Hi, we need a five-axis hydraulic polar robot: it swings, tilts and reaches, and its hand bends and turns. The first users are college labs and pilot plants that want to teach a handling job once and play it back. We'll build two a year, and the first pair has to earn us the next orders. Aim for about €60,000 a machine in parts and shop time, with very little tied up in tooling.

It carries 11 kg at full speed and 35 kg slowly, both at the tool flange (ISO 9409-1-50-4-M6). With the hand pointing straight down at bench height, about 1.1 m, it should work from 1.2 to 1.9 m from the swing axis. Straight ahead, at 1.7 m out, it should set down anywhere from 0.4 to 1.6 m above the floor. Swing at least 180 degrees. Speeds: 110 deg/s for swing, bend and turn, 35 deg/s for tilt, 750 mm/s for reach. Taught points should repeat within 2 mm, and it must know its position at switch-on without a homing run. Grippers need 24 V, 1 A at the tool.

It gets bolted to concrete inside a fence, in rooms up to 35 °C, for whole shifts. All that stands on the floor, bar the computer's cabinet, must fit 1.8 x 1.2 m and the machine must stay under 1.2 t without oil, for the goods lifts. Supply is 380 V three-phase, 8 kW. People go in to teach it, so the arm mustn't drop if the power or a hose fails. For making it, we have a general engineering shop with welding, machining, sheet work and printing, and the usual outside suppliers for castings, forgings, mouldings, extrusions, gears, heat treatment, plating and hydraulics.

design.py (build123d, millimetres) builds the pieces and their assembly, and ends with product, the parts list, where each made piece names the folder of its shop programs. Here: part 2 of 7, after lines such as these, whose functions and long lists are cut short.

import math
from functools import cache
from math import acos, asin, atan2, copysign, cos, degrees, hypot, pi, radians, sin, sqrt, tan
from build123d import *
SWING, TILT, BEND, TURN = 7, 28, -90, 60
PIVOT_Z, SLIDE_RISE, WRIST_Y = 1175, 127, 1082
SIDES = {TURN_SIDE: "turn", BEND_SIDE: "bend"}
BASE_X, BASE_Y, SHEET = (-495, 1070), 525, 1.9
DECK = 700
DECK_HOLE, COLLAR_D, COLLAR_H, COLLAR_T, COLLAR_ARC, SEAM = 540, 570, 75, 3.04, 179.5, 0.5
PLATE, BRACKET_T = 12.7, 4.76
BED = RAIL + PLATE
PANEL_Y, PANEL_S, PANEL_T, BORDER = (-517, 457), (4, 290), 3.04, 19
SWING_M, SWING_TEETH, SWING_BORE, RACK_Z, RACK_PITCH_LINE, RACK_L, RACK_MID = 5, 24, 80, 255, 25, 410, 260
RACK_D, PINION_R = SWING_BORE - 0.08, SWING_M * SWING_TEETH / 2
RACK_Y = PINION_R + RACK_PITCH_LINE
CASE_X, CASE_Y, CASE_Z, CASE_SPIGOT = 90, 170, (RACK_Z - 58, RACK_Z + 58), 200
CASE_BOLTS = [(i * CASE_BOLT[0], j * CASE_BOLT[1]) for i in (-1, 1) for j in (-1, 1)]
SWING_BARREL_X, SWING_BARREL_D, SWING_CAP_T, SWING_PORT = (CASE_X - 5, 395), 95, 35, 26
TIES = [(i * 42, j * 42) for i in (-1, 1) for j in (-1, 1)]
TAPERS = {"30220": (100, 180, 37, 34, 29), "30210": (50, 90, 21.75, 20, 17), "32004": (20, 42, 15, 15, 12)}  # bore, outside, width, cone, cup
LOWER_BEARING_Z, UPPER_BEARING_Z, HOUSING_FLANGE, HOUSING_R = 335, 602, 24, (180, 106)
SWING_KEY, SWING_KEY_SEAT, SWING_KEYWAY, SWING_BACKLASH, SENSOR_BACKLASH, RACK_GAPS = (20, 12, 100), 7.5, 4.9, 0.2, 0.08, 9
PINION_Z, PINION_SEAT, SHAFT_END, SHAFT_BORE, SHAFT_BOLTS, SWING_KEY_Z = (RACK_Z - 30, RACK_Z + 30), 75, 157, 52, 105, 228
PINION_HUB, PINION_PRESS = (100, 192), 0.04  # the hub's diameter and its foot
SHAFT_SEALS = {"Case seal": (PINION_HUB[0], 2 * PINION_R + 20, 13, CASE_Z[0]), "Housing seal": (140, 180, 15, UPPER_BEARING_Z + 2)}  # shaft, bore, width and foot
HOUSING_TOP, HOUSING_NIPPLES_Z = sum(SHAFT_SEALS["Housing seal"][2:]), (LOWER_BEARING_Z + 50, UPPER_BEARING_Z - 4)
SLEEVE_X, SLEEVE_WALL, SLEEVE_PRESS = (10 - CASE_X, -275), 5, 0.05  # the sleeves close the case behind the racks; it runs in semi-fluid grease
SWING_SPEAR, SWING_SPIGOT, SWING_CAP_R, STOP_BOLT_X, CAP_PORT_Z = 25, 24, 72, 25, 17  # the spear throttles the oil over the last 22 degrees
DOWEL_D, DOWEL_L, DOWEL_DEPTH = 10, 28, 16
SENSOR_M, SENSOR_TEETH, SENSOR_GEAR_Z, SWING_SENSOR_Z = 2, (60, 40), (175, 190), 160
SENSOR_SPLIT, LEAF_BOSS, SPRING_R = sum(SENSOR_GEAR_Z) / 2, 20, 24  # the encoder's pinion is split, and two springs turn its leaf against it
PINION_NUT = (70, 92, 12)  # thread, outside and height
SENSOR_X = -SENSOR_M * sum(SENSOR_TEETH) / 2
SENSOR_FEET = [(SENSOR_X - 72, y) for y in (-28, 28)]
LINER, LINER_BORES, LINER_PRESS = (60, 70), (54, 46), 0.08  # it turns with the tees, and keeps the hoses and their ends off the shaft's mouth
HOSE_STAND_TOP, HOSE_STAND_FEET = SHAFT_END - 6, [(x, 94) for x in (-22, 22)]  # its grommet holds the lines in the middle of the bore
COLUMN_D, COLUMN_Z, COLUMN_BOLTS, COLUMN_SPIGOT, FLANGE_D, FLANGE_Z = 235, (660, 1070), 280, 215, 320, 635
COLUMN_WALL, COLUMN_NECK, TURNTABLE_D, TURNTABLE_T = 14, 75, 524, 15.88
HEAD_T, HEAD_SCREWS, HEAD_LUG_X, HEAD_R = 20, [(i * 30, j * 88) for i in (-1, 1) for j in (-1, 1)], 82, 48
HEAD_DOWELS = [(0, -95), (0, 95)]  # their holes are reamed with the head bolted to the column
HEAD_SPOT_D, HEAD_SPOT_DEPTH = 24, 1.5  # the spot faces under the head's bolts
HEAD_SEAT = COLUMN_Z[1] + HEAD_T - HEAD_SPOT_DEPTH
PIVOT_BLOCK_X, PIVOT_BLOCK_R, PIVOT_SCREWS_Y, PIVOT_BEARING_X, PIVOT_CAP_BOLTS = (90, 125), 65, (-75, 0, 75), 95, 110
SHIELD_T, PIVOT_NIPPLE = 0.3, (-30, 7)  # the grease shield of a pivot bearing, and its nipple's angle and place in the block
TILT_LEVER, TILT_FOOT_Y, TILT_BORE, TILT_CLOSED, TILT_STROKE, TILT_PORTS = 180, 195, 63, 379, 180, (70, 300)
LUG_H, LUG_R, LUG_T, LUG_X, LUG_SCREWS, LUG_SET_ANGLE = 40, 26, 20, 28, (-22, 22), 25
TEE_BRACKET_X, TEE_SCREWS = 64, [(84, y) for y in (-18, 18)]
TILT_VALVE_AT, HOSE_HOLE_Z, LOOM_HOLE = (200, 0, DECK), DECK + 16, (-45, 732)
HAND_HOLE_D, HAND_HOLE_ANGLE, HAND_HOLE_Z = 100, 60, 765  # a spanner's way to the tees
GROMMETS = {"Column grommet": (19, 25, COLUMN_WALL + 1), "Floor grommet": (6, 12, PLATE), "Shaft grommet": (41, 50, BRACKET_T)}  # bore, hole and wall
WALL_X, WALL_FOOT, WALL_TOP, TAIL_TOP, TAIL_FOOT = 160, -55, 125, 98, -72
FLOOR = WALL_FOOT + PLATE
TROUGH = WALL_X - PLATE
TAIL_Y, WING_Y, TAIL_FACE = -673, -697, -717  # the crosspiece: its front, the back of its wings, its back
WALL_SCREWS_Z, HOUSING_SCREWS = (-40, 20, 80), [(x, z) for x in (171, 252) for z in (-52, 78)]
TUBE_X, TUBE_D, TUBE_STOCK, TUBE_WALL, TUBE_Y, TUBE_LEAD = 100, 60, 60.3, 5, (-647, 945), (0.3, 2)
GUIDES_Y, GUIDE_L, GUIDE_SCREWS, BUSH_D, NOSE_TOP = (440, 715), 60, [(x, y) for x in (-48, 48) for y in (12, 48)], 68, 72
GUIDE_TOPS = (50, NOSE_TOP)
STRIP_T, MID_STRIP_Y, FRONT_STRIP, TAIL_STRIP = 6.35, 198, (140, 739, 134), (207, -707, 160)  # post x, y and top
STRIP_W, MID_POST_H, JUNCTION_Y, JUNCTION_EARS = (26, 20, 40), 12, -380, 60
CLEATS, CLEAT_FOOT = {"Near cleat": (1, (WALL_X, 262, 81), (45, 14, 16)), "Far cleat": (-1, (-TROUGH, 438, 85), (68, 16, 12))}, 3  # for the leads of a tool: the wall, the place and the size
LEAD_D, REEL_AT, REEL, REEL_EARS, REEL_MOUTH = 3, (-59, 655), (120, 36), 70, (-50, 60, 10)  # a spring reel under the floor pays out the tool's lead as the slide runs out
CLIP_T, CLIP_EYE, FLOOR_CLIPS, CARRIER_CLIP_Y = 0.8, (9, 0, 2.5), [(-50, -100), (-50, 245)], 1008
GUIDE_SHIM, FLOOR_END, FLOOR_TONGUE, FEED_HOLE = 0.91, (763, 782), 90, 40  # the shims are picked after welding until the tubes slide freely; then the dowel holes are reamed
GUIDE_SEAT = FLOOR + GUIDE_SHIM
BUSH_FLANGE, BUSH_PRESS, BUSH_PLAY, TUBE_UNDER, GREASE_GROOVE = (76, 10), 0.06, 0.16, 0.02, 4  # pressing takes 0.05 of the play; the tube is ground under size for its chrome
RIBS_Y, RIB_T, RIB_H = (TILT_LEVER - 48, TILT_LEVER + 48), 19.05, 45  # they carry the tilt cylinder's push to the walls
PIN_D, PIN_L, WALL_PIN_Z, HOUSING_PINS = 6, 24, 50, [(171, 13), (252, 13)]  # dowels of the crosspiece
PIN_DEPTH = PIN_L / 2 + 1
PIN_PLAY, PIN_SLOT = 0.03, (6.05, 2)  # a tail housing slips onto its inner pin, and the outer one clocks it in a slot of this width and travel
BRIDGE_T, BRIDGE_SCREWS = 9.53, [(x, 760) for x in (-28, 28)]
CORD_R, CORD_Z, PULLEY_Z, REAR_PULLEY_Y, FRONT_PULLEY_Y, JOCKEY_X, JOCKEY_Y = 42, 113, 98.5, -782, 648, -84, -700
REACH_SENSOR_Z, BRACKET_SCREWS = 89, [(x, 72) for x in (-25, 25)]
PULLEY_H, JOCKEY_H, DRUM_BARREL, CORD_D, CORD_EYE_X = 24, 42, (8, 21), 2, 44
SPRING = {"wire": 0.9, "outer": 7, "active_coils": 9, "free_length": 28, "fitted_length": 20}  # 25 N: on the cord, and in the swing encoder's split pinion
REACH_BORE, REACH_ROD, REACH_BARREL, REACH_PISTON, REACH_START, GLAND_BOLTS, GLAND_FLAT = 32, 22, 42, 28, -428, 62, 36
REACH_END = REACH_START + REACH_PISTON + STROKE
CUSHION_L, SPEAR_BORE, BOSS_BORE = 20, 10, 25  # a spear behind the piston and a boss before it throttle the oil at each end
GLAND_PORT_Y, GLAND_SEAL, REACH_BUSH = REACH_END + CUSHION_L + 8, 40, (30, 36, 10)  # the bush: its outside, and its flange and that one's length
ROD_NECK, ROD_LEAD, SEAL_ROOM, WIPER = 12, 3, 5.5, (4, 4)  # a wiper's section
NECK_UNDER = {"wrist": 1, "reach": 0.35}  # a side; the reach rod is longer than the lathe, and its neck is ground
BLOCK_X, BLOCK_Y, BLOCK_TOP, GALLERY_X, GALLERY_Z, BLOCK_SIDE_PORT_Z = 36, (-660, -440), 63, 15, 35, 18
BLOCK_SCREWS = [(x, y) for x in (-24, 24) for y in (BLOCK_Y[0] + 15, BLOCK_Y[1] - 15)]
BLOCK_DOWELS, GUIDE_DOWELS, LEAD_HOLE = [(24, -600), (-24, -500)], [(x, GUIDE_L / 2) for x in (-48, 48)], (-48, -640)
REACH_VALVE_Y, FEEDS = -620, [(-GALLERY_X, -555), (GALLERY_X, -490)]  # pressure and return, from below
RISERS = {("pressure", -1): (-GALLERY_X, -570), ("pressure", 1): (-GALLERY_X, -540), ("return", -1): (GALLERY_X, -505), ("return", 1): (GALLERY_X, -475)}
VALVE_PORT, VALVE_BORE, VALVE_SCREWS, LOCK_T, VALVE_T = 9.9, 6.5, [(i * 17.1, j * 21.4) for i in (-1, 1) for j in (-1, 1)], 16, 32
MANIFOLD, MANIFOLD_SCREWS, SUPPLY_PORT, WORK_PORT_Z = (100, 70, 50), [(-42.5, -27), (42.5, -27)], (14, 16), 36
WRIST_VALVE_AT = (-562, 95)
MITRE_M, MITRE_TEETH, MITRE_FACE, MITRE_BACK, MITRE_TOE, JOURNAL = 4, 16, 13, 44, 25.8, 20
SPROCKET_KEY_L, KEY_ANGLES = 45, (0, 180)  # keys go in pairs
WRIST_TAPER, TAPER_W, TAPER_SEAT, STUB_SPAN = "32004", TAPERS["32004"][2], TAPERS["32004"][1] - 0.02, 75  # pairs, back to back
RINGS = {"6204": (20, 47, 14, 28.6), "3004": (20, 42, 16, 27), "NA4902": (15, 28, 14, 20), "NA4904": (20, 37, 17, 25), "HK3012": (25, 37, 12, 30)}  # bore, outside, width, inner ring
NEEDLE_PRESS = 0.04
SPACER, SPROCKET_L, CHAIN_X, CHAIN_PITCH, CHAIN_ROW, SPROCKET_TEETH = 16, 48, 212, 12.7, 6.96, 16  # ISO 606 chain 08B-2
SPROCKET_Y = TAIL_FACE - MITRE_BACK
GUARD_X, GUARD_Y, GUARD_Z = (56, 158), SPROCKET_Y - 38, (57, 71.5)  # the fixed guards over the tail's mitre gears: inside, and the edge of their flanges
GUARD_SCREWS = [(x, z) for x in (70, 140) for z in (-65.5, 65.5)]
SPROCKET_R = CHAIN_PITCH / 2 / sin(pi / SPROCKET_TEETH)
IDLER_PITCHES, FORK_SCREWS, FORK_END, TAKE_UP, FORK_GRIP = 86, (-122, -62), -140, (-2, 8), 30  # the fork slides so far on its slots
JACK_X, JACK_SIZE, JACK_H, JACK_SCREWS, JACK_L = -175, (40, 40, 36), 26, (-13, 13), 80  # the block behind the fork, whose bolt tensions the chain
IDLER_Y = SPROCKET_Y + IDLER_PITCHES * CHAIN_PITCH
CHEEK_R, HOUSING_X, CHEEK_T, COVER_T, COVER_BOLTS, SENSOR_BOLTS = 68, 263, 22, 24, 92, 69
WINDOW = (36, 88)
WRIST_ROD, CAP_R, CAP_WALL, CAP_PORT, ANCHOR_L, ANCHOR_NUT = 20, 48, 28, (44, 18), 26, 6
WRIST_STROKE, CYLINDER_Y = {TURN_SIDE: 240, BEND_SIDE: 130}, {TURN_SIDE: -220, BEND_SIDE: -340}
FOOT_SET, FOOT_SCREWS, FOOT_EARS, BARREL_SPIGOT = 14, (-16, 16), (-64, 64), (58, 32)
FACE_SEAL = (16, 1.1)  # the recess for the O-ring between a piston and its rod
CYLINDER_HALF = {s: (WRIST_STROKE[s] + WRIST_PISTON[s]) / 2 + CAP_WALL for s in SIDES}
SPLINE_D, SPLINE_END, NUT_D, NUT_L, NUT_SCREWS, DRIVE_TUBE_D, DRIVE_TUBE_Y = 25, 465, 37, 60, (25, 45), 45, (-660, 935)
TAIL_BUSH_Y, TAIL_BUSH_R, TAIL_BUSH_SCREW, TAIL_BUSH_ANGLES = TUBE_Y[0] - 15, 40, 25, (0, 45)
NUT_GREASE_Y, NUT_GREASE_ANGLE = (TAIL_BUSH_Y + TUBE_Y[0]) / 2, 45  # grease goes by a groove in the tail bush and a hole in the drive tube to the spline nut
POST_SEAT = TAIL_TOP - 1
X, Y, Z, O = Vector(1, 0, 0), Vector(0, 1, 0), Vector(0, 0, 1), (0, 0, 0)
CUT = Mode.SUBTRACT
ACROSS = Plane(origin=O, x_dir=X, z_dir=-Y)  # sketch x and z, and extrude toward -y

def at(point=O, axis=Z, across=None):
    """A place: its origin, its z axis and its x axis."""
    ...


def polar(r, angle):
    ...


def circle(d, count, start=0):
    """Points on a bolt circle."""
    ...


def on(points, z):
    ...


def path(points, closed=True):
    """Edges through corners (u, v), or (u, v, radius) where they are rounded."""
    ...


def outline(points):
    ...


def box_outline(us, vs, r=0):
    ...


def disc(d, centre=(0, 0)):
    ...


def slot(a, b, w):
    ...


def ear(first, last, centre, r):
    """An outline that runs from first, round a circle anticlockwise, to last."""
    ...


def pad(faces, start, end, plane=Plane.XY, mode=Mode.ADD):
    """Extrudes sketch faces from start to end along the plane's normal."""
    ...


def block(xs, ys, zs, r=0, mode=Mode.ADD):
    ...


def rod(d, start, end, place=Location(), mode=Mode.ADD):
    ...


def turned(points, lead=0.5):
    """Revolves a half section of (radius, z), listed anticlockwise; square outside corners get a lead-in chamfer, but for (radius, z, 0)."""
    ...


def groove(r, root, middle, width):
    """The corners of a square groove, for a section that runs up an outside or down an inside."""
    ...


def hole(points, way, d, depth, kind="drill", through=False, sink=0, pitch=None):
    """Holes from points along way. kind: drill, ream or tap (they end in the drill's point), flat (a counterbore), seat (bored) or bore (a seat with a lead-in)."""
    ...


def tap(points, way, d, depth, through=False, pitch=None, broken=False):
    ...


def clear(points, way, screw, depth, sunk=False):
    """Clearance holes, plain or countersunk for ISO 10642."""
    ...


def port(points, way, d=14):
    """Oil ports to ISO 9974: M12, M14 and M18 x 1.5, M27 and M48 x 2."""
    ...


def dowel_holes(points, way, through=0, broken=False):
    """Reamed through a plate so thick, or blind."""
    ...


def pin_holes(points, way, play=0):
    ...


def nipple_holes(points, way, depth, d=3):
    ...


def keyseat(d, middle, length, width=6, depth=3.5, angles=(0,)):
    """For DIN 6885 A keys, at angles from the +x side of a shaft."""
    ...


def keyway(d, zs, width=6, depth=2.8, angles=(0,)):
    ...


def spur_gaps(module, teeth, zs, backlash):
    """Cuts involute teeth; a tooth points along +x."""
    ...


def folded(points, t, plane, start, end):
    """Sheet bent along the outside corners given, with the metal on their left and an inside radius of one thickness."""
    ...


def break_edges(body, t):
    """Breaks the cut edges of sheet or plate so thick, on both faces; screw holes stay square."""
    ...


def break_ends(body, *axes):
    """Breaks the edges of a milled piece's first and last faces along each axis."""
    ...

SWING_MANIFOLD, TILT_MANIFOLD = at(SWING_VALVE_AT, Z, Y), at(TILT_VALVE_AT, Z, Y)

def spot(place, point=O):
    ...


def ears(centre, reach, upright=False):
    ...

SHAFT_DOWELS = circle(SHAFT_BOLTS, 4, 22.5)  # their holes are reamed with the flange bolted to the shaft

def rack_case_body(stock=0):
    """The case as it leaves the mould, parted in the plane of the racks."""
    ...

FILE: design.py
@cache
def make_rack_case():
    with BuildPart() as part:
        rack_case_body()
        block((-CASE_X, CASE_X), (-2 * CASE_Y, 2 * CASE_Y), CASE_Z, mode=Mode.INTERSECT)
        hole([(0, 0, CASE_Z[1])], -Z, SHAFT_SEALS["Case seal"][1], CASE_Z[1] - CASE_Z[0], "flat", True)
        hole([(-CASE_X, s * RACK_Y, RACK_Z) for s in SIDES], X, SWING_BARREL_D, SLEEVE_X[0] + CASE_X, "bore")
        nipple_holes([(-CASE_X, 0, RACK_Z)], X, CASE_X - PINION_R - 9)
        hole([(0, 0, CASE_Z[1])], -Z, CASE_SPIGOT, 5, "flat")
        hole([(CASE_X, s * RACK_Y, RACK_Z) for s in SIDES], -X, SWING_BARREL_D, CASE_X - SWING_BARREL_X[0], "bore")
        hole([(CASE_X, s * RACK_Y, RACK_Z) for s in SIDES], -X, SWING_BORE, 2 * CASE_X, "seat", True)
        tap([(CASE_X, s * RACK_Y + u, RACK_Z + v) for s in SIDES for u, v in TIES], -X, 12, 18)
        clear(on(CASE_BOLTS, CASE_Z[1]), -Z, 16, CASE_Z[1] - CASE_Z[0])
    return part.part


@cache
def make_bearing_housing():
    with BuildPart() as part:
        (seat, width), (rim, wall) = TAPERS["30220"][1:3], HOUSING_R
        foot, lower, upper, r = CASE_Z[1], LOWER_BEARING_Z + width, UPPER_BEARING_Z - width, seat / 2 - 0.02
        turned([(r, foot - 4), (CASE_SPIGOT / 2 - 0.03, foot - 4), (CASE_SPIGOT / 2 - 0.03, foot), (rim, foot), (rim, foot + HOUSING_FLANGE), (wall, foot + HOUSING_FLANGE, 6),
                (wall, HOUSING_TOP), (r, HOUSING_TOP), (r, upper), (r - 7, upper, 0), (r - 7, lower, 0), (r, lower)], 1)
        nipple_holes([(0, -wall, z) for z in HOUSING_NIPPLES_Z], Y, wall - r + 8)
        clear(on(CASE_BOLTS, foot + HOUSING_FLANGE), -Z, 16, HOUSING_FLANGE)
    return part.part


@cache
def make_swing_shaft():
    with BuildPart() as part:
        r, tight, seat = TAPERS["30220"][0] / 2, TAPERS["30220"][0] / 2 + 0.015, (PINION_SEAT + PINION_PRESS) / 2
        collar, major, floor = SHAFT_SEALS["Housing seal"][0] / 2, PINION_NUT[0] / 2, COLUMN_Z[0] - LINER[1] - 1
        turned([(SHAFT_BORE / 2, SHAFT_END), (major, SHAFT_END), (major, SENSOR_GEAR_Z[0] - 3, 0), (major - 1.5, SENSOR_GEAR_Z[0] - 3), (major - 1.5, SENSOR_GEAR_Z[0] + 1), (seat, SENSOR_GEAR_Z[0] + 1),
                (seat, PINION_Z[1]), (44, PINION_Z[1]), (44, LOWER_BEARING_Z - 21), (r, LOWER_BEARING_Z - 21), *groove(r, r - 1.5, LOWER_BEARING_Z, 4)[:3],
                (tight, LOWER_BEARING_Z + 2, 0), (tight, UPPER_BEARING_Z), (collar, UPPER_BEARING_Z), (collar, FLANGE_Z), (35, FLANGE_Z), (35, COLUMN_Z[0]),
                (LINER[0] / 2, COLUMN_Z[0]), (LINER[0] / 2, floor), (SHAFT_BORE / 2, floor)], 1)
        keyseat(PINION_SEAT, SWING_KEY_Z, SWING_KEY[2], SWING_KEY[0], SWING_KEY_SEAT, KEY_ANGLES)
        tap(on(circle(SHAFT_BOLTS, 8), FLANGE_Z), -Z, 12, 22)
        dowel_holes(on(SHAFT_DOWELS, FLANGE_Z), -Z)
    return part.part


@cache
def make_shaft_liner():
    with BuildPart() as part:
        top, seat, (wide, narrow) = COLUMN_Z[0], (LINER[0] + LINER_PRESS) / 2, (d / 2 for d in LINER_BORES)
        foot = top - LINER[1]
        turned([(narrow, foot, 3), (seat, foot), (seat, top), (seat + 4, top), (seat + 4, top + 4), (wide, top + 4, 3), (wide, top - 30), (narrow, foot + 10)])
    return part.part


@cache
def make_hose_stand():
    with BuildPart() as part:
        top, leg = HOSE_STAND_TOP, HOSE_STAND_FEET[0][1] - 22
        folded([(-40, top - BRACKET_T), (leg - BRACKET_T, top - BRACKET_T), (leg - BRACKET_T, BED), (leg + 40, BED)], BRACKET_T, Plane.YZ, -40, 40)
        pad(disc(GROMMETS["Shaft grommet"][1]), top - BRACKET_T, top, mode=CUT)
        pad([disc(6.6, p) for p in HOSE_STAND_FEET], BED, BED + BRACKET_T, mode=CUT)
    return part.part


@cache
def make_swing_pinion():
    with BuildPart() as part:
        tip, hub, foot = PINION_R + SWING_M, PINION_HUB[0] / 2, PINION_HUB[1]
        turned([(PINION_SEAT / 2, foot), (hub - 1.5, foot), (hub, foot + 4), (hub, PINION_Z[0]), (tip, PINION_Z[0]), (tip, PINION_Z[1]), (PINION_SEAT / 2, PINION_Z[1])])
        spur_gaps(SWING_M, SWING_TEETH, PINION_Z, SWING_BACKLASH)
        keyway(PINION_SEAT, (foot, PINION_Z[1]), SWING_KEY[0], SWING_KEYWAY, KEY_ANGLES)
    return part.part


@cache
def make_swing_rack():
    with BuildPart() as part:
        r, root, step, spear = RACK_D / 2, RACK_PITCH_LINE - 1.25 * SWING_M, pi * SWING_M, SPEAR_BORE / 2
        turned([(0, -RACK_L), (r, -RACK_L), *groove(r, 36, -15, 6.7), (r, 0), (spear - 0.08, 0), (spear - 0.25, SWING_SPEAR - 2), (spear - 0.8, SWING_SPEAR), (0, SWING_SPEAR)], 1)
        block((RACK_PITCH_LINE + SWING_M, r), (-r, r), (-RACK_L, (RACK_GAPS + 1) * step - RACK_MID), mode=CUT)
        half = lambda x: step / 4 + SWING_BACKLASH / 2 + (x - RACK_PITCH_LINE) * tan(radians(20))
        top = RACK_PITCH_LINE + SWING_M + 1
        pad([outline([(x, k * step - RACK_MID + s * half(x)) for x, s in ((root, -1), (top, -1), (top, 1), (root, 1))]) for k in range(-RACK_GAPS, RACK_GAPS + 1)], -r, r, ACROSS, CUT)
    return part.part


@cache
def make_swing_barrel():
    with BuildPart() as part:
        long, r = SWING_BARREL_X[1] - SWING_BARREL_X[0], SWING_BARREL_D / 2 - 0.03
        turned([(SWING_BORE / 2, 0), (r, 0), (r, long), (SWING_BORE / 2, long)], 1)
    return part.part


@cache
def make_swing_cap():
    with BuildPart() as part:
        r, through, flat = SWING_BORE / 2 - 0.03, SWING_CAP_T + SWING_SPIGOT, SWING_CAP_R - 2
        turned([(0, -SWING_SPIGOT), (r, -SWING_SPIGOT), *groove(r, 36, -7, 6.7), (r, 0), (SWING_CAP_R, 0), (SWING_CAP_R, SWING_CAP_T), (0, SWING_CAP_T)])
        block((-20, 20), (flat, SWING_CAP_R), (0, SWING_CAP_T), mode=CUT)
        clear(on(TIES, SWING_CAP_T), -Z, 12, SWING_CAP_T)
        tap([(STOP_BOLT_X, 0, SWING_CAP_T)], -Z, 16, through, True)
        hole([(0, 0, -SWING_SPIGOT)], Z, SPEAR_BORE, SWING_SPIGOT + CAP_PORT_Z + 4, "ream")
        hole([(0, flat, CAP_PORT_Z)], -Y, 8, flat)
        port([(0, flat, CAP_PORT_Z)], -Y)
        hole([(-SWING_PORT, 0, SWING_CAP_T)], -Z, 6, through, through=True)  # the gauge's tapping
        port([(-SWING_PORT, 0, SWING_CAP_T)], -Z)
    return part.part


@cache
def make_rack_sleeve():
    with BuildPart() as part:
        long, seat, bore = SLEEVE_X[0] - SLEEVE_X[1], (SWING_BARREL_D + SLEEVE_PRESS) / 2, SWING_BARREL_D / 2 - SLEEVE_WALL
        turned([(bore, 0), (seat, 0), (seat, long), (bore, long)], 1)
    return part.part


@cache
def make_sleeve_end():
    with BuildPart() as part:
        rod(SWING_BARREL_D - SLEEVE_WALL, 0, PANEL_T)
        pad(disc(4, (0, 35)), 0, PANEL_T, mode=CUT)  # the vent
    return part.part


@cache
def make_sensor_wheel():
    with BuildPart() as part:
        tip, r = SENSOR_M * (SENSOR_TEETH[0] + 2) / 2, PINION_SEAT / 2 + 0.05
        turned([(r, SENSOR_GEAR_Z[0]), (tip, SENSOR_GEAR_Z[0]), (tip, SENSOR_GEAR_Z[1]), (47, SENSOR_GEAR_Z[1]), (47, PINION_HUB[1]), (r, PINION_HUB[1])])
        spur_gaps(SENSOR_M, SENSOR_TEETH[0], SENSOR_GEAR_Z, SENSOR_BACKLASH)
        keyway(PINION_SEAT, (SENSOR_GEAR_Z[0], PINION_HUB[1]), SWING_KEY[0], SWING_KEYWAY, KEY_ANGLES)
    return part.part


SPRING_POCKET, CIRCLIP = SPRING["outer"] / 2 + 0.1, (19, 1.5, 1.2)  # the circlip's groove and its thickness, DIN 471


def spring_pockets(way):
    """Each spring bears on one end of the pinion's pocket, and on the other end of the leaf's."""
    half = SPRING["fitted_length"] / 2
    return [Rot(0, 0, angle) * box_outline((SPRING_R - 6, SPRING_R + 6), sorted((-way * half, way * (half + 3))), 2.5) for angle in KEY_ANGLES]


@cache
def make_sensor_pinion():
    with BuildPart() as part:
        tip, foot, boss, top = SENSOR_M * (SENSOR_TEETH[1] + 2) / 2, SWING_SENSOR_Z + 6, LEAF_BOSS / 2 - 0.02, SENSOR_GEAR_Z[1] + 4
        turned([(5, foot), (11, foot), (11, SENSOR_GEAR_Z[0]), (tip, SENSOR_GEAR_Z[0]), (tip, SENSOR_SPLIT), (boss, SENSOR_SPLIT),
                *groove(boss, CIRCLIP[0] / 2, SENSOR_GEAR_Z[1] + CIRCLIP[1] / 2 - 0.2, CIRCLIP[1]), (boss, top), (5, top)])
        spur_gaps(SENSOR_M, SENSOR_TEETH[1], (SENSOR_GEAR_Z[0], SENSOR_SPLIT), SENSOR_BACKLASH)
        pad(spring_pockets(1), SENSOR_SPLIT - SPRING_POCKET, SENSOR_SPLIT, mode=CUT)
        tap([(0, 11, foot + 4.5)], -Y, 4, 8, True)
    return part.part


@cache
def make_pinion_leaf():
    with BuildPart() as part:
        tip, zs = SENSOR_M * (SENSOR_TEETH[1] + 2) / 2, (SENSOR_SPLIT, SENSOR_GEAR_Z[1])
        turned([(LEAF_BOSS / 2, zs[0]), (tip, zs[0]), (tip, zs[1]), (LEAF_BOSS / 2, zs[1])])
        spur_gaps(SENSOR_M, SENSOR_TEETH[1], zs, SENSOR_BACKLASH)
        pad(spring_pockets(-1), SENSOR_SPLIT, SENSOR_SPLIT + SPRING_POCKET, mode=CUT)
    return part.part


@cache
def make_sensor_stand():
    with BuildPart() as part:
        top = SWING_SENSOR_Z - 5
        folded([(SENSOR_X + 48, top), (SENSOR_X - 50, top), (SENSOR_X - 50, BED + BRACKET_T), (SENSOR_X - 90, BED + BRACKET_T)], BRACKET_T, ACROSS, -45, 45)
        pad([disc(57, (SENSOR_X, 0))], top - BRACKET_T, top, mode=CUT)
        pad([slot((x - 2, y), (x + 2, y), 6.6) for x, y in SENSOR_FEET], BED, BED + BRACKET_T, mode=CUT)  # the mesh is set on these slots
        tap([(SENSOR_X + x, y, top) for x, y in circle(SENSOR_BOLTS, 3, 180)], -Z, 4, BRACKET_T, True)
    return part.part


@cache
def make_swing_flange():
    with BuildPart() as part:
        top = COLUMN_Z[0]
        turned([(35.02, FLANGE_Z), (FLANGE_D / 2, FLANGE_Z), (FLANGE_D / 2, top), (COLUMN_SPIGOT / 2 - 0.03, top), (COLUMN_SPIGOT / 2 - 0.03, top + 6), (35.02, top + 6)], 1)
        clear(on(circle(SHAFT_BOLTS, 8), top + 6), -Z, 12, top + 6 - FLANGE_Z)
        dowel_holes(on(SHAFT_DOWELS, top + 6), -Z, top + 6 - FLANGE_Z)
        tap(on(circle(COLUMN_BOLTS, 8, 22.5), top), -Z, 16, top - FLANGE_Z, True)
        tap(on(TEE_SCREWS, top + 6), -Z, 6, 12)
    return part.part


@cache
def make_tee_bracket():
    with BuildPart() as part:
        foot = COLUMN_Z[0] + 6
        folded([(TEE_BRACKET_X, HOSE_HOLE_Z + 16), (TEE_BRACKET_X, foot), (TEE_BRACKET_X + 32, foot)], PANEL_T, ACROSS, -30, 30)
        pad([disc(16.5, (s * SUPPLY_PORT[0], HOSE_HOLE_Z)) for s in SIDES], TEE_BRACKET_X, TEE_BRACKET_X + PANEL_T, Plane.YZ, CUT)
        pad([disc(6.6, p) for p in TEE_SCREWS], foot, foot + PANEL_T, mode=CUT)
    return part.part


# ======== Column and tilt

@cache
def make_column():
    with BuildPart() as part:
        (foot, top), r, seat = COLUMN_Z, COLUMN_D / 2, DECK - TURNTABLE_T
        turned([(COLUMN_SPIGOT / 2, foot), (FLANGE_D / 2, foot), (FLANGE_D / 2, seat), (r, seat, 3), (r, top), (COLUMN_NECK, top, 0), (COLUMN_NECK, top - 26), (r - COLUMN_WALL, top - 54), (r - COLUMN_WALL, foot + 8, 0), (COLUMN_SPIGOT / 2, foot + 8)], 1)
        clear(on(circle(COLUMN_BOLTS, 8, 22.5), seat), -Z, 16, seat - foot)
        tap(on(HEAD_SCREWS, top), -Z, 12, 20)
        dowel_holes(on(HEAD_DOWELS, top), -Z)
        hole([(r, y, HOSE_HOLE_Z) for y in (-SUPPLY_PORT[0], SUPPLY_PORT[0])], -X, 22, 20, through=True)
        hole([(*polar(r, LOOM_HOLE[0]), LOOM_HOLE[1])], Vector(*polar(-1, LOOM_HOLE[0])), GROMMETS["Column grommet"][1], 20, through=True)
        hole([(*polar(r, HAND_HOLE_ANGLE), HAND_HOLE_Z)], polar(-1, HAND_HOLE_ANGLE), HAND_HOLE_D, 28, "flat", True)
    return part.part


@cache
def make_turntable():
    with BuildPart() as part:
        rod(TURNTABLE_D, DECK - TURNTABLE_T, DECK)
        rod(COLUMN_D + 8, DECK - TURNTABLE_T, DECK, mode=CUT)
        break_edges(part, TURNTABLE_T)
        clear(on(circle(COLUMN_BOLTS, 8, 22.5), DECK), -Z, 16, TURNTABLE_T)
        clear([(s * LUG_X, TILT_FOOT_Y + y, DECK) for s in SIDES for y in LUG_SCREWS], -Z, 10, TURNTABLE_T)
        tap([spot(TILT_MANIFOLD, p) for p in MANIFOLD_SCREWS], -Z, 8, TURNTABLE_T, True)
    return part.part


def column_head_body(body, stock=0):
    """The head as it leaves the mould: a round foot and two drafted lugs."""
    foot, top = COLUMN_Z[1], COLUMN_Z[1] + HEAD_T
    lug = Face(Wire([*ear((62, top), (-62, top), (0, PIVOT_Z), HEAD_R), Edge.make_line((-62, top), (62, top))]))
    pad(lug, -100, 100, Plane.YZ)
    pad([outline([(s * 42, top), (s * 88, top), (s * 83, PIVOT_Z + HEAD_R + 1), (s * 47, PIVOT_Z + HEAD_R + 1)]) for s in SIDES], -70, 70, ACROSS, Mode.INTERSECT)
    turned([(0, foot - stock), (COLUMN_D / 2 + stock / 25, foot - stock), (COLUMN_D / 2 - 0.8, top, 3), (0, top)], 0)
    fillet([e for e in body.edges().filter_by(GeomType.LINE) if abs(e.center().Z - top) < 0.01], 3)

@cache
def make_column_head():
    with BuildPart() as part:
        column_head_body(part)
        hole([(0, -20, COLUMN_Z[1])], Z, 76, HEAD_T, "flat", True)  # the hoses' way
        hole(on(HEAD_SCREWS, COLUMN_Z[1] + HEAD_T), -Z, HEAD_SPOT_D, HEAD_SPOT_DEPTH, "flat")
        clear(on(HEAD_SCREWS, HEAD_SEAT), -Z, 12, HEAD_SEAT - COLUMN_Z[1])
        dowel_holes(on(HEAD_DOWELS, COLUMN_Z[1] + HEAD_T), -Z, HEAD_T)
        for s in SIDES:
            hole([(s * (HEAD_LUG_X + 6), 0, PIVOT_Z)], -s * X, 66, 6, "flat")
        hole([(HEAD_LUG_X, 0, PIVOT_Z)], -X, TAPERS["30210"][0], 2 * HEAD_LUG_X, "bore", True)
        tap([(s * 65, 0, PIVOT_Z + HEAD_R) for s in SIDES], -Z, 10, HEAD_R - 20, True)
    return part.part


PIVOT_END = PIVOT_BEARING_X + TAPERS["30210"][3]
PIVOT_STUB = PIVOT_BLOCK_X[1] + COVER_T - 7


@cache
def make_pivot_shaft():
    with BuildPart() as part:
        r = TAPERS["30210"][0] / 2
        turned([(0, -PIVOT_END), (r, -PIVOT_END), (r, PIVOT_END), (14, PIVOT_END), (14, PIVOT_STUB), (5, PIVOT_STUB), (5, PIVOT_STUB - 21), (0, PIVOT_STUB - 24)])
        tap([(14, 0, PIVOT_STUB - 7)], -X, 4, 11, True)
    return part.part


@cache
def make_spacer(bore, outside, length):
    with BuildPart() as part:
        turned([(bore / 2 + 0.05, 0), (outside / 2, 0), (outside / 2, length), (bore / 2 + 0.05, length)])
    return part.part


@cache
def make_pivot_block():
    with BuildPart() as part:
        top, wide = SLIDE_RISE + WALL_FOOT, PIVOT_BLOCK_X[1] - PIVOT_BLOCK_X[0]
        pad(Face(Wire(ear((-95, top - 14), (95, top - 14), (0, 0), PIVOT_BLOCK_R) + path([(95, top - 14), (95, top), (-95, top), (-95, top - 14)], False))), 0, wide)
        hole([(0, 0, wide)], -Z, TAPERS["30210"][1], wide, "bore", True)
        tap(on(circle(PIVOT_CAP_BOLTS, 4, 45), wide), -Z, 6, 14)
        tap([(y, top, wide / 2) for y in PIVOT_SCREWS_Y], -Y, 10, 18)
        nipple_holes([(*polar(PIVOT_BLOCK_R, PIVOT_NIPPLE[0]), PIVOT_NIPPLE[1])], polar(-1, PIVOT_NIPPLE[0]), PIVOT_BLOCK_R - TAPERS["30210"][1] / 2 + 1)
    return part.part


@cache
def make_pivot_cap(sensor):
    with BuildPart() as part:
        r, reach = TAPERS["30210"][1] / 2 - 0.03, PIVOT_BEARING_X + TAPERS["30210"][2] - PIVOT_BLOCK_X[1]
        high = COVER_T if sensor else 6
        inside = [(18.02, high), (18.02, high - 6), (r - 5, high - 6)] if sensor else [(0, high), (0, 0), (r - 5, 0)]
        turned([(r - 5, reach), (r, reach), (r, 0), (PIVOT_BLOCK_R, 0), (PIVOT_BLOCK_R, high, 2), *inside])
        clear(on(circle(PIVOT_CAP_BOLTS, 4, 45), high), -Z, 6, high, sunk=True)
        if sensor:
            tap(on(circle(SENSOR_BOLTS, 3), high), -Z, 4, 6, True)
            hole([(*polar(PIVOT_BLOCK_R, TILT), high - 14)], Vector(*polar(-1, TILT)), 6, 27, through=True)  # for the key of the encoder's set screw
    return part.part


LUG_SET = at((0, LUG_H, 0), polar(1, LUG_SET_ANGLE), Z)


@cache
def make_tilt_lug():
    with BuildPart() as part:
        pad(Face(Wire([*ear((36, 0), (-36, 0), (0, LUG_H), LUG_R), Edge.make_line((-36, 0), (36, 0))])), -LUG_T / 2, LUG_T / 2)
        hole([(0, LUG_H, LUG_T / 2)], -Z, 30, LUG_T, "bore", True)
        tap([(x, 0, 0) for x in LUG_SCREWS], Y, 10, 17)
        tap([spot(LUG_SET, (0, 0, LUG_R))], Vector(*polar(-1, LUG_SET_ANGLE)), 6, 13, True)
    return part.part


@cache
def make_tilt_pin():
    with BuildPart() as part:
        half = LUG_X + LUG_T / 2 + 2
        turned([(0, -half), (14.98, -half), (14.98, half), (0, half)], 1)
    return part.part


@cache
def make_valve_manifold():
    with BuildPart() as part:
        long, wide, high = MANIFOLD
        block((-long / 2, long / 2), (-wide / 2, wide / 2), (0, high))
        for s in (1, -1):
            hole([(s * VALVE_PORT, 0, high)], -Z, VALVE_BORE, high - SUPPLY_PORT[1] + 4)  # pressure and return
            hole([(s * SUPPLY_PORT[0], wide / 2, SUPPLY_PORT[1])], -Y, 11, wide / 2 + 3)
            port([(s * SUPPLY_PORT[0], wide / 2, SUPPLY_PORT[1])], -Y)
            hole([(0, s * VALVE_PORT, high)], -Z, VALVE_BORE, high - WORK_PORT_Z)  # the cylinder's two ends
            hole([(s * long / 2, s * VALVE_PORT, WORK_PORT_Z)], -s * X, 7, long / 2 + 2)
            port([(s * long / 2, s * VALVE_PORT, WORK_PORT_Z)], -s * X)
        tap(on(VALVE_SCREWS, high), -Z, 6, 13)
        clear(on(MANIFOLD_SCREWS, high), -Z, 8, high)
    return part.part


# ======== Boom. Pieces that are fitted once stand in the boom's own coordinates.

def wrist_manifold(side):
    return at((side * WALL_X, *WRIST_VALVE_AT), side * X, side * Y)


def idler_place(side):
    return at((side * WALL_X, IDLER_Y, 0), side * X, Y)


FOOT_BOLTS = {s: [(CYLINDER_Y[s] + k * (CYLINDER_HALF[s] - FOOT_SET), SPROCKET_R + z) for k in (-1, 1) for z in FOOT_EARS] for s in SIDES}
WALL_MID = WALL_X - PLATE / 2
PIVOT_SCREWS = [(s * sum(PIVOT_BLOCK_X) / 2, y) for s in SIDES for y in PIVOT_SCREWS_Y]
TILT_LUG_SCREWS = [(s * LUG_X, TILT_LEVER + y) for s in SIDES for y in LUG_SCREWS]
FLOOR_SCREWS = {"block": BLOCK_SCREWS, **{tag: [(x, start + y) for x, y in GUIDE_SCREWS] for tag, start in zip(("middle", "nose"), GUIDES_Y)}}
FLOOR_DOWELS = {"block": BLOCK_DOWELS, **{tag: [(x, start + y) for x, y in GUIDE_DOWELS] for tag, start in zip(("middle", "nose"), GUIDES_Y)}}  # they line up the slide, and take its cylinder's thrust


def cleat_screws(name):
    side, place, (long, wide, high) = CLEATS[name]
    return [(place[0], y, z) for y, z in ears(place[1:], (long - wide) / 2)]


@cache
def make_boom_wall(side):
    with BuildPart() as part:
        pad(outline([(TAIL_Y, WALL_FOOT), (785, WALL_FOOT, 30), (800, 76, 70), (230, WALL_TOP, 300), (-260, WALL_TOP, 300), (TAIL_Y, TAIL_TOP)]), -PLATE / 2, PLATE / 2, Plane.YZ)
        break_edges(part, PLATE)
        tap([(PLATE / 2, y, z) for name, use in CLEATS.items() if use[0] == side for x, y, z in cleat_screws(name)], -X, 4, PLATE, True)
        mounts = [tuple(spot(wrist_manifold(side), p))[1:] for p in MANIFOLD_SCREWS] + [(IDLER_Y + y, 0) for y in FORK_SCREWS] + [(IDLER_Y + JACK_X, z) for z in JACK_SCREWS] + FOOT_BOLTS[side]
        tap([(PLATE / 2, y, z) for y, z in mounts], -X, 8, PLATE, True)
        dowel_holes([(PLATE / 2, IDLER_Y + JACK_X, 0)], -X, PLATE)
        pin_holes([(0, TAIL_Y, WALL_PIN_Z)], Y)
        tap([(0, TAIL_Y, z) for z in WALL_SCREWS_Z], Y, 6, 19)
        tap([(0, MID_STRIP_Y, WALL_TOP)], -Z, 6, 15)
    return part.part


@cache
def make_boom_floor():
    with BuildPart() as part:
        half = [(TROUGH, TAIL_Y), (TROUGH, FLOOR_END[0]), (FLOOR_TONGUE, FLOOR_END[0], 6), (FLOOR_TONGUE, FLOOR_END[1], 6)]
        pad(outline(half + [(-p[0], *p[1:]) for p in half[::-1]]), WALL_FOOT, FLOOR)
        pad([disc(FEED_HOLE, p) for p in FEEDS] + [disc(GROMMETS["Floor grommet"][1], LEAD_HOLE)] + [box_outline((-60, 60), ys, 25) for ys in ((-310, -130), (260, 410), (530, 620))], WALL_FOOT, FLOOR, mode=CUT)
        break_edges(part, PLATE)
        clear(on(PIVOT_SCREWS + TILT_LUG_SCREWS, FLOOR), -Z, 10, PLATE, sunk=True)
        clear(on(sum(FLOOR_SCREWS.values(), []), FLOOR), -Z, 8, PLATE)
        dowel_holes(on(sum(FLOOR_DOWELS.values(), []), WALL_FOOT), Z, PLATE, broken=True)
        tap(on(ears((0, JUNCTION_Y), JUNCTION_EARS) + ears(REEL_AT, REEL_EARS), FLOOR), -Z, 5, PLATE, True, broken=True)
        tap(on(FLOOR_CLIPS, FLOOR), -Z, 4, PLATE, True, broken=True)
    return part.part


@cache
def make_boom_rib():
    with BuildPart() as part:
        half = [(WALL_X, 0), (WALL_X, -10), (60, -RIB_H, 40)]
        pad(outline(half + [(-p[0], *p[1:]) for p in half[::-1]]), -RIB_T / 2, RIB_T / 2)
        break_edges(part, RIB_T)
    return part.part


@cache
def make_crosspiece():
    with BuildPart() as part:
        deep = TAIL_Y - TAIL_FACE
        block((-HOUSING_X, HOUSING_X), (WING_Y, TAIL_Y), (TAIL_FOOT, TAIL_TOP))
        block((0.1 - WALL_X, WALL_X - 0.1), (TAIL_FACE, WING_Y), (TAIL_FOOT, TAIL_TOP))
        pad([chain_window(s) for s in SIDES], -TAIL_Y, -WING_Y, ACROSS, CUT)
        break_ends(part, Axis.X, Axis.Y)
        hole([(s * TUBE_X, TAIL_FACE, 0) for s in SIDES], Y, 36, deep, "flat", True)
        for y, into in ((TAIL_FACE, Y), (TAIL_Y, -Y)):
            hole([(s * TUBE_X, y, 0) for s in SIDES], into, TAPER_SEAT, TAPER_W, "bore")
        pin_holes([(s * WALL_MID, TAIL_Y, WALL_PIN_Z) for s in SIDES], -Y)
        pin_holes([(s * x, WING_Y, z) for s in SIDES for x, z in HOUSING_PINS], Y)
        tap([(s * TUBE_X, TAIL_FACE, z) for s in SIDES for z in KEEPER_SCREWS], Y, 5, 12)
        tap([(s * x, TAIL_FACE, z) for s in SIDES for x, z in GUARD_SCREWS], Y, 4, 10)
        clear([(s * WALL_MID, TAIL_FACE, z) for s in SIDES for z in WALL_SCREWS_Z], Y, 6, deep)
        clear([(x, TAIL_FACE, z) for x, z in BRACKET_SCREWS], Y, 8, deep)
        clear([(s * x, WING_Y, z) for s in SIDES for x, z in HOUSING_SCREWS], Y, 8, TAIL_Y - WING_Y)
        tap([(JOCKEY_X, JOCKEY_Y, TAIL_TOP)], -Z, 8, 16)
    return part.part


KEEPER_SCREWS = (-44, 44)


def chain_window(side):
    return box_outline((side * CHAIN_X - WINDOW[0] / 2, side * CHAIN_X + WINDOW[0] / 2), (-WINDOW[1] / 2, WINDOW[1] / 2), 7)


@cache
def make_bearing_keeper():
    with BuildPart() as part:
        pad(slot((0, KEEPER_SCREWS[0] + 16), (0, KEEPER_SCREWS[1] - 16), 54), 0, COLLAR_T)
        pad([disc(37)] + [disc(5.5, (0, y)) for y in KEEPER_SCREWS], 0, COLLAR_T, mode=CUT)
    return part.part


@cache
def make_gear_guard():
    """The tail housing's cheek closes its outer end, and a welded plate the inner one."""
    with BuildPart() as part:
        half, edge = GUARD_Z
        folded([(TAIL_FACE, -edge), (TAIL_FACE, -half), (GUARD_Y, -half), (GUARD_Y, half), (TAIL_FACE, half), (TAIL_FACE, edge)], SHEET, Plane.YZ, *GUARD_X)
        clear([(x, TAIL_FACE, z) for x, z in GUARD_SCREWS], -Y, 4, SHEET)
        break_edges(part, SHEET)
    return part.part


@cache
def make_guard_end():
    with BuildPart() as part:
        half = GUARD_Z[0] + SHEET
        pad(box_outline((GUARD_Y - SHEET, TAIL_FACE - 1), (-half, half), 2 * SHEET), 0, SHEET, Plane.YZ)
        break_edges(part, SHEET)
    return part.part


def pin_slot(side):
    (x, z), (wide, travel) = HOUSING_PINS[1], PIN_SLOT
    return slot(*ears((side * x, z), travel / 2), wide)


def tail_housing_body(side, stock=0):
    """The housing as it leaves the mould: a back and two cheeks, drafted toward their tips."""
    back, tip = WING_Y + stock, SPROCKET_Y - CHEEK_R - 1
    lean = lambda y: (WING_Y - y) * tan(radians(1.5))
    top, foot = (TAIL_FACE, TAIL_TOP - lean(TAIL_FACE)), (TAIL_FACE, TAIL_FOOT + lean(TAIL_FACE))
    flank = ear(top, foot, (SPROCKET_Y, 0), CHEEK_R) + path([foot, (back, TAIL_FOOT + lean(back)), (back, TAIL_TOP - lean(back)), top], False)
    pad(Face(Wire(flank)), side * 150, side * 280, Plane.YZ)
    inner, outer, root = WALL_X + CHEEK_T, HOUSING_X - CHEEK_T, TAIL_FACE
    face = lambda y: HOUSING_X + (2 + lean(tip) - lean(y) if stock else 0)
    plan = [(WALL_X + lean(back), back), (WALL_X + lean(tip), tip), (inner - lean(tip) + 2, tip), (inner + 2 - lean(root), root, 4), (outer - 2 + lean(root), root, 4),
            (outer - 2 + lean(tip), tip), (face(tip), tip), (face(back), back)]
    pad(outline([(side * p[0], *p[1:]) for p in plan]), -100, 120, mode=Mode.INTERSECT)


@cache
def make_tail_housing(side):
    with BuildPart() as part:
        tail_housing_body(side)
        pad(chain_window(side), -WING_Y, -TAIL_FACE, ACROSS, CUT)
        face = (side * HOUSING_X, SPROCKET_Y, 0)
        hole([face], -side * X, RINGS["NA4904"][1] - NEEDLE_PRESS, HOUSING_X - WALL_X, "seat", True)
        hole([face], -side * X, RINGS["6204"][1] - 5, CHEEK_T + 4, "flat")
        hole([face], -side * X, RINGS["6204"][1], RINGS["6204"][2] - 3, "bore")
        pin_holes([(side * x, WING_Y, z) for x, z in HOUSING_PINS[:1]], -Y, PIN_PLAY)
        pad(pin_slot(side), -WING_Y, PIN_DEPTH - WING_Y, ACROSS, CUT)
        tap([(side * HOUSING_X, SPROCKET_Y + y, z) for y, z in circle(COVER_BOLTS, 4, 45)], -side * X, 6, 12)
        tap([(side * x, WING_Y, z) for x, z in HOUSING_SCREWS], -Y, 8, 18)
        hole([(side * TAIL_STRIP[0], TAIL_STRIP[1], TAIL_TOP)], -Z, 14, TAIL_TOP - POST_SEAT, "flat")
        tap([(side * TAIL_STRIP[0], TAIL_STRIP[1], POST_SEAT)], -Z, 6, 14)
    return part.part


@cache
def make_sensor_cover():
    with BuildPart() as part:
        turned([(23.52, 0), (56, 0), (56, 12, 3), (41, 12), (41, COVER_T), (18.02, COVER_T), (18.02, COVER_T - 6, 0), (20, COVER_T - 6), (20, 3), (23.52, 3)])
        clear(on(circle(COVER_BOLTS, 4, 45), 12), -Z, 6, 12)
        tap(on(circle(SENSOR_BOLTS, 3), COVER_T), -Z, 4, 8)
        hole([(0, 56, 7)], -Y, 6, 38, through=True)
    return part.part


@cache
def make_guide(nose):
    with BuildPart() as part:
        top = GUIDE_TOPS[nose]
        crown = [(45, top, 10), (45, TAIL_TOP - BRIDGE_T), (-45, TAIL_TOP - BRIDGE_T), (-45, top, 10)] if nose else []
        edge = TROUGH - 0.2
        half = [(edge - 6, GUIDE_SEAT), (edge, GUIDE_SEAT + 6), (edge, top)]
        pad(outline(half + crown + [(-x, z) for x, z in half[::-1]]), -GUIDE_L, 0, ACROSS)
        break_ends(part, Axis.Y)
        hole([(s * TUBE_X, GUIDE_L * nose, 0) for s in SIDES], -Y if nose else Y, BUSH_D, GUIDE_L, "bore", True)
        hole([(0, GUIDE_L, 0)], -Y, REACH_ROD + 5 if nose else REACH_BARREL + 2, GUIDE_L, "flat", True)
        tap(on(GUIDE_SCREWS, GUIDE_SEAT), Z, 8, 20)
        dowel_holes(on(GUIDE_DOWELS, GUIDE_SEAT), Z)
        nipple_holes([(s * TUBE_X, GUIDE_L / 2, top) for s in SIDES], -Z, top - BUSH_D / 2 + 1)
        if nose:
            hole([O], Y, *REACH_BUSH[1:], "bore")
            clear([(x, GUIDE_L, z) for x, z in circle(GLAND_BOLTS, 4, 45)], -Y, 6, GUIDE_L)
            tap([(x, y - GUIDES_Y[1], TAIL_TOP - BRIDGE_T) for x, y in BRIDGE_SCREWS], -Z, 8, 18)
            tap([(s * FRONT_STRIP[0], FRONT_STRIP[1] - GUIDES_Y[1], top) for s in SIDES], -Z, 6, 14)
    return part.part


@cache
def make_guide_shim():
    with BuildPart() as part:
        block((-FLOOR_TONGUE, FLOOR_TONGUE), (0, GUIDE_L), (FLOOR, GUIDE_SEAT), 3)
        pad([disc(9, p) for p in GUIDE_SCREWS] + [disc(DOWEL_D + 1, p) for p in GUIDE_DOWELS], FLOOR, GUIDE_SEAT, mode=CUT)
    return part.part


@cache
def make_guide_bush():
    with BuildPart() as part:
        r, seat, (flange, high), middle = (TUBE_D + BUSH_PLAY) / 2, (BUSH_D + BUSH_PRESS) / 2, BUSH_FLANGE, -GUIDE_L / 2
        turned([(r, -GUIDE_L), (seat, -GUIDE_L), *groove(seat, seat - 0.8, middle, GREASE_GROOVE), (seat, 0), (flange / 2, 0), (flange / 2, high),
                *wiper_seat(TUBE_D, high, 2 * r), *groove(r, r + 0.8, middle, GREASE_GROOVE)])
        hole([(seat, 0, middle)], -X, 3, seat - r + 1, through=True)
    return part.part


@cache
def make_strip(post_x, width, t):
    with BuildPart() as part:
        block((-post_x - 10, post_x + 10), (-width / 2, width / 2), (0, t), 3)
        break_edges(part, t)
        clear([(s * post_x, 0, t) for s in SIDES], -Z, 6, t)
    return part.part


@cache
def make_front_post():
    with BuildPart() as part:
        block((-7, 7), (-16, 16), (0, FRONT_STRIP[2] - NOSE_TOP))
        clear([(0, 0, FRONT_STRIP[2] - NOSE_TOP)], -Z, 6, FRONT_STRIP[2] - NOSE_TOP)
    return part.part


@cache
def make_pulley_bridge():
    with BuildPart() as part:
        nose = GUIDES_Y[1] + GUIDE_L
        half = [(TROUGH - 1, 575), (TROUGH - 1, 600), (45, 600, 20), (45, nose, 4)]
        pad(outline(half + [(-p[0], *p[1:]) for p in half[::-1]]), TAIL_TOP - BRIDGE_T, TAIL_TOP)
        clear(on(BRIDGE_SCREWS, TAIL_TOP), -Z, 8, BRIDGE_T)
        tap([(0, FRONT_PULLEY_Y, TAIL_TOP)], -Z, 8, BRIDGE_T, True)
    return part.part


@cache
def make_pulley_bracket():
    with BuildPart() as part:
        pad(Face(Wire([*ear((-47, TAIL_FACE), (47, TAIL_FACE), (0, REAR_PULLEY_Y), 47), Edge.make_line((47, TAIL_FACE), (-47, TAIL_FACE))])), 60, TAIL_TOP - 1)
        hole([(0, REAR_PULLEY_Y, 60)], Z, 82, REACH_SENSOR_Z - 60, "flat")
        hole([(0, REAR_PULLEY_Y, REACH_SENSOR_Z)], Z, 36.04, TAIL_TOP - 1 - REACH_SENSOR_Z, "bore", True)
        tap([(x, REAR_PULLEY_Y - y, REACH_SENSOR_Z) for x, y in circle(SENSOR_BOLTS, 3)], Z, 4, TAIL_TOP - 1 - REACH_SENSOR_Z, True)
        tap([(x, TAIL_FACE, z) for x, z in BRACKET_SCREWS], -Y, 8, 17)
    return part.part


@cache
def make_cord_pulley(jockey):
    with BuildPart() as part:
        rim = CORD_R + CORD_D / 2
        top = [(rim, JOCKEY_H), (13, JOCKEY_H), (13, PULLEY_H)] if jockey else [(rim, 20), (32, 20), (30, PULLEY_H)]
        turned([(8, 0), (13, 0), (13, 8), (rim, 8), *groove(rim, rim - CORD_D, CORD_Z - PULLEY_Z, 3.15), *top, (8, PULLEY_H)])
        if not jockey:
            hole(on(circle(40, 4, 45), PULLEY_H), -Z, 11, 16, through=True)
    return part.part


@cache
def make_cord_drum():
    """Both cords are anchored in it and wound on it, opposite ways: one pays out what the other winds in."""
    with BuildPart() as part:
        (foot, top), root, rim = DRUM_BARREL, CORD_R - CORD_D / 2, CORD_R + 3
        turned([(5, 0), (13, 0), (13, foot - 2), (rim, foot - 2), *groove(rim, root, (foot + top) / 2, top - foot), (rim, top + 2), (32, top + 2), (30, PULLEY_H), (5, PULLEY_H)])
        hole(on(circle(40, 4, 45), PULLEY_H), -Z, 11, PULLEY_H - foot + 2, through=True)
        for angle, z in ((45, foot + 1.5), (225, top - 1.5)):  # each cord ends in a swaged nipple in one of those holes
            hole([(*polar(root, angle), z)], polar(-1, angle), 2.5, root - 24, through=True)
        tap([(13, 0, 3)], -X, 4, 10, True)
    return part.part


# ======== Reach

@cache
def make_boom_manifold():
    with BuildPart() as part:
        long = BLOCK_Y[1] - BLOCK_Y[0]
        block((-BLOCK_X, BLOCK_X), BLOCK_Y, (FLOOR, BLOCK_TOP))
        galleries = [(-GALLERY_X, GALLERY_Z), (GALLERY_X, GALLERY_Z)]
        hole([(x, BLOCK_Y[0], z) for x, z in galleries + [(0, 0)]], Y, 10, long, through=True)
        for y, way in zip(BLOCK_Y, (Y, -Y)):
            port([(x, y, z) for x, z in galleries], way, 12)
        port([(0, BLOCK_Y[0], 0)], Y, 12)
        hole([(0, BLOCK_Y[1], 0)], -Y, 20, 13, "bore")
        hole([(x, REACH_VALVE_Y, BLOCK_TOP) for x in (-VALVE_PORT, VALVE_PORT)], -Z, VALVE_BORE, BLOCK_TOP - GALLERY_Z + 4)
        hole([(0, REACH_VALVE_Y - VALVE_PORT, BLOCK_TOP)], -Z, VALVE_BORE, BLOCK_TOP)
        hole([(0, REACH_VALVE_Y + VALVE_PORT, BLOCK_TOP)], -Z, VALVE_BORE, BLOCK_TOP - BLOCK_SIDE_PORT_Z)
        hole([(-BLOCK_X, REACH_VALVE_Y + VALVE_PORT, BLOCK_SIDE_PORT_Z)], X, 7, BLOCK_X + 2)
        port([(-BLOCK_X, REACH_VALVE_Y + VALVE_PORT, BLOCK_SIDE_PORT_Z)], X)
        hole(on(RISERS.values(), BLOCK_TOP), -Z, 7, BLOCK_TOP - GALLERY_Z)
        port(on(RISERS.values(), BLOCK_TOP), -Z)
        hole(on(FEEDS, FLOOR), Z, 9, GALLERY_Z - FLOOR)
        port(on(FEEDS, FLOOR), Z, 18)
        tap([(x, REACH_VALVE_Y + y, BLOCK_TOP) for x, y in VALVE_SCREWS], -Z, 6, 13)
        tap(on(BLOCK_SCREWS, FLOOR), Z, 8, 20)
        dowel_holes(on(BLOCK_DOWELS, FLOOR), Z)
    return part.part


@cache
def make_reach_cap():
    with BuildPart() as part:
        foot, socket = BLOCK_Y[1] - REACH_START, REACH_BARREL / 2 + 0.05
        turned([(SPEAR_BORE / 2, foot - 12), (9.97, foot - 12), *groove(9.97, 8, foot - 6, 3.4), (9.97, foot), (29, foot), (29, 22), (socket, 22), *groove(socket, 23.5, 12, 4), (socket, 0), (SPEAR_BORE / 2, 0)])
    return part.part


@cache
def make_sliding_tube():
    with BuildPart() as part:
        long, r, bore = TUBE_Y[1] - TUBE_Y[0], (TUBE_D - TUBE_UNDER) / 2, TUBE_STOCK / 2 - TUBE_WALL
        turned([(bore, 0), (r - TUBE_LEAD[0], 0), (r, TUBE_LEAD[1]), (r, long), (bore, long)], 0)
    return part.part


@cache
def make_reach_barrel():
    with BuildPart() as part:
        long = REACH_END - REACH_START
        turned([(REACH_BORE / 2, 0), (REACH_BARREL / 2, 0), (REACH_BARREL / 2, long), (REACH_BORE / 2, long)])
    return part.part


def face_seal(face, bore):
    """The corners of the O-ring's recess, for a section that runs in along a piston's face."""
    return [(FACE_SEAL[0] / 2, face, 0), (FACE_SEAL[0] / 2, face - FACE_SEAL[1]), (bore / 2, face - FACE_SEAL[1], 0)]


@cache
def make_reach_piston():
    with BuildPart() as part:
        r, spear, boss, front = REACH_BORE / 2 - 0.15, SPEAR_BORE / 2, BOSS_BORE / 2, REACH_PISTON + CUSHION_L  # the barrel is bought-in tube, and the ring centres the piston
        turned([(0, -CUSHION_L), (spear - 0.8, -CUSHION_L), (spear - 0.3, 2 - CUSHION_L), (spear - 0.1, 0), (r, 0), *groove(r, 13.5, REACH_PISTON / 2, 4), (r, REACH_PISTON),
                (boss - 0.06, REACH_PISTON), (boss - 0.15, front - 2), (boss - 0.8, front), (0, front)])
        tap([(0, 0, front)], -Z, 12, 25)
        hole([(s * 11, 0, 0) for s in SIDES], Z, 4, 5)  # for a pin spanner
    return part.part


@cache
def make_piston_rod(d, length):
    """The far end goes through the seals: it has a lead-in, and a neck with flats for a spanner or holes for a hook."""
    with BuildPart() as part:
        r, neck = d / 2, length - ROD_NECK
        end = r - NECK_UNDER["wrist" if d == WRIST_ROD else "reach"]
        turned([(0, 0), (r, 0), (r, neck - ROD_LEAD), (end, neck), (end, length), (0, length)], 0.3)
        for s in SIDES:
            if d == WRIST_ROD:
                pad(box_outline((s * (r - 2), s * r), (-r, r)), neck + 2, length, mode=CUT)
            else:
                hole([(s * end, 0, neck + ROD_NECK / 2)], -s * X, 4, 2.5)
        tap([O], Z, 12, 24)
        tap([(0, 0, length)], -Z, 12, 24)
    return part.part


@cache
def make_reach_gland():
    with BuildPart() as part:
        face, socket, seat, land, boss = GUIDES_Y[1] - REACH_END, REACH_BARREL / 2 + 0.05, REACH_BUSH[0] / 2, REACH_ROD / 2 + 0.5, BOSS_BORE / 2
        turned([(socket, -22), (40, -22), (40, face), (seat, face), (seat, GLAND_SEAL), (land, GLAND_SEAL), (land, GLAND_SEAL - 4), (boss, GLAND_SEAL - 4), (boss, 0), (socket, 0), *groove(socket, 23.5, -12, 4)])
        block((GLAND_FLAT, 41), (-30, 30), (-22, face), mode=CUT)
        hole([(GLAND_FLAT, 0, GLAND_PORT_Y - REACH_END)], -X, 7, GLAND_FLAT - 11, through=True)
        port([(GLAND_FLAT, 0, GLAND_PORT_Y - REACH_END)], -X)
        tap(on(circle(GLAND_BOLTS, 4, 45), face), -Z, 6, 17)
    return part.part


def wiper_seat(d, face, bore):
    """The corners of a wiper's recess, for a section that runs in along a bush's face."""
    return [(d / 2 + WIPER[0], face), (d / 2 + WIPER[0], face - WIPER[1]), (bore / 2, face - WIPER[1])]


@cache
def make_reach_bush():
    with BuildPart() as part:
        (outside, flange, high), bore, deep = REACH_BUSH, REACH_ROD + 0.1, GUIDES_Y[1] - REACH_END - GLAND_SEAL - SEAL_ROOM
        turned([(bore / 2, -deep), (outside / 2 - 0.02, -deep), (outside / 2 - 0.02, 0), (flange / 2 - 0.02, 0), (flange / 2 - 0.02, high), *wiper_seat(REACH_ROD, high, bore)])
    return part.part


@cache
def make_tail_bush():
    with BuildPart() as part:
        seat, r = TUBE_Y[0] - TAIL_BUSH_Y, DRIVE_TUBE_D / 2 + 0.05
        turned([(r, 0), (TAIL_BUSH_R, 0), (TAIL_BUSH_R, 35), (TUBE_D / 2 + 0.02, 35), (TUBE_D / 2 + 0.02, seat), (r, seat), *groove(r, r + 0.8, NUT_GREASE_Y - TAIL_BUSH_Y, GREASE_GROOVE)])
        nipple_holes([(*polar(TAIL_BUSH_R, NUT_GREASE_ANGLE), NUT_GREASE_Y - TAIL_BUSH_Y)], polar(-1, NUT_GREASE_ANGLE), TAIL_BUSH_R - r)
        for angle in TAIL_BUSH_ANGLES:
            tap([(*polar(TAIL_BUSH_R, angle), TAIL_BUSH_SCREW)], Vector(*polar(-1, angle)), 10, 12, True)
    return part.part


CORD_POST_WAY = Vector(CORD_EYE_X - TUBE_X, 0, CORD_Z)
CORD_EYE, CORD_POST_THREAD = CORD_POST_WAY.length - TUBE_D / 2, 12
TERMINAL_Z, POST_FLAT, TERMINAL = CORD_EYE - 9, 3.5, (10, 34)  # the thread of the terminal reaches so far before the post's axis, and behind it


@cache
def make_cord_post():
    with BuildPart() as part:
        turned([(0, 0), (5, 0), (5, CORD_EYE + 7), (0, CORD_EYE + 7)])
        hole([(5, 0, CORD_EYE)], -X, 2.5, 10, through=True)
        tap([(0, 0, CORD_EYE + 7)], -Z, 4, 7.5)  # a set screw clamps the end of the rear cord
        block((-5, -POST_FLAT), (-5, 5), (TERMINAL_Z - 5, CORD_EYE + 7), mode=CUT)  # the front cord's spring sits here
        clear([(5, 0, TERMINAL_Z)], -X, 4, 10)
    return part.part


@cache
def make_spring():
    with BuildPart() as part:
        rod(SPRING["outer"], 0, SPRING["fitted_length"])
        rod(SPRING["outer"] - 2 * SPRING["wire"], 0, SPRING["fitted_length"], mode=CUT)
    return part.part


# ======== Wrist drives

MITRE_CONE = MITRE_M * MITRE_TEETH / sqrt(2)
MITRE_SCALE = 1 - MITRE_FACE / MITRE_CONE


def mitre_point(scale, height):
    """Radius and z of a point that stands so high over the pitch cone; scale is 1 at the heel."""
    return scale * (MITRE_CONE + height) / sqrt(2), scale * (height - MITRE_CONE) / sqrt(2)
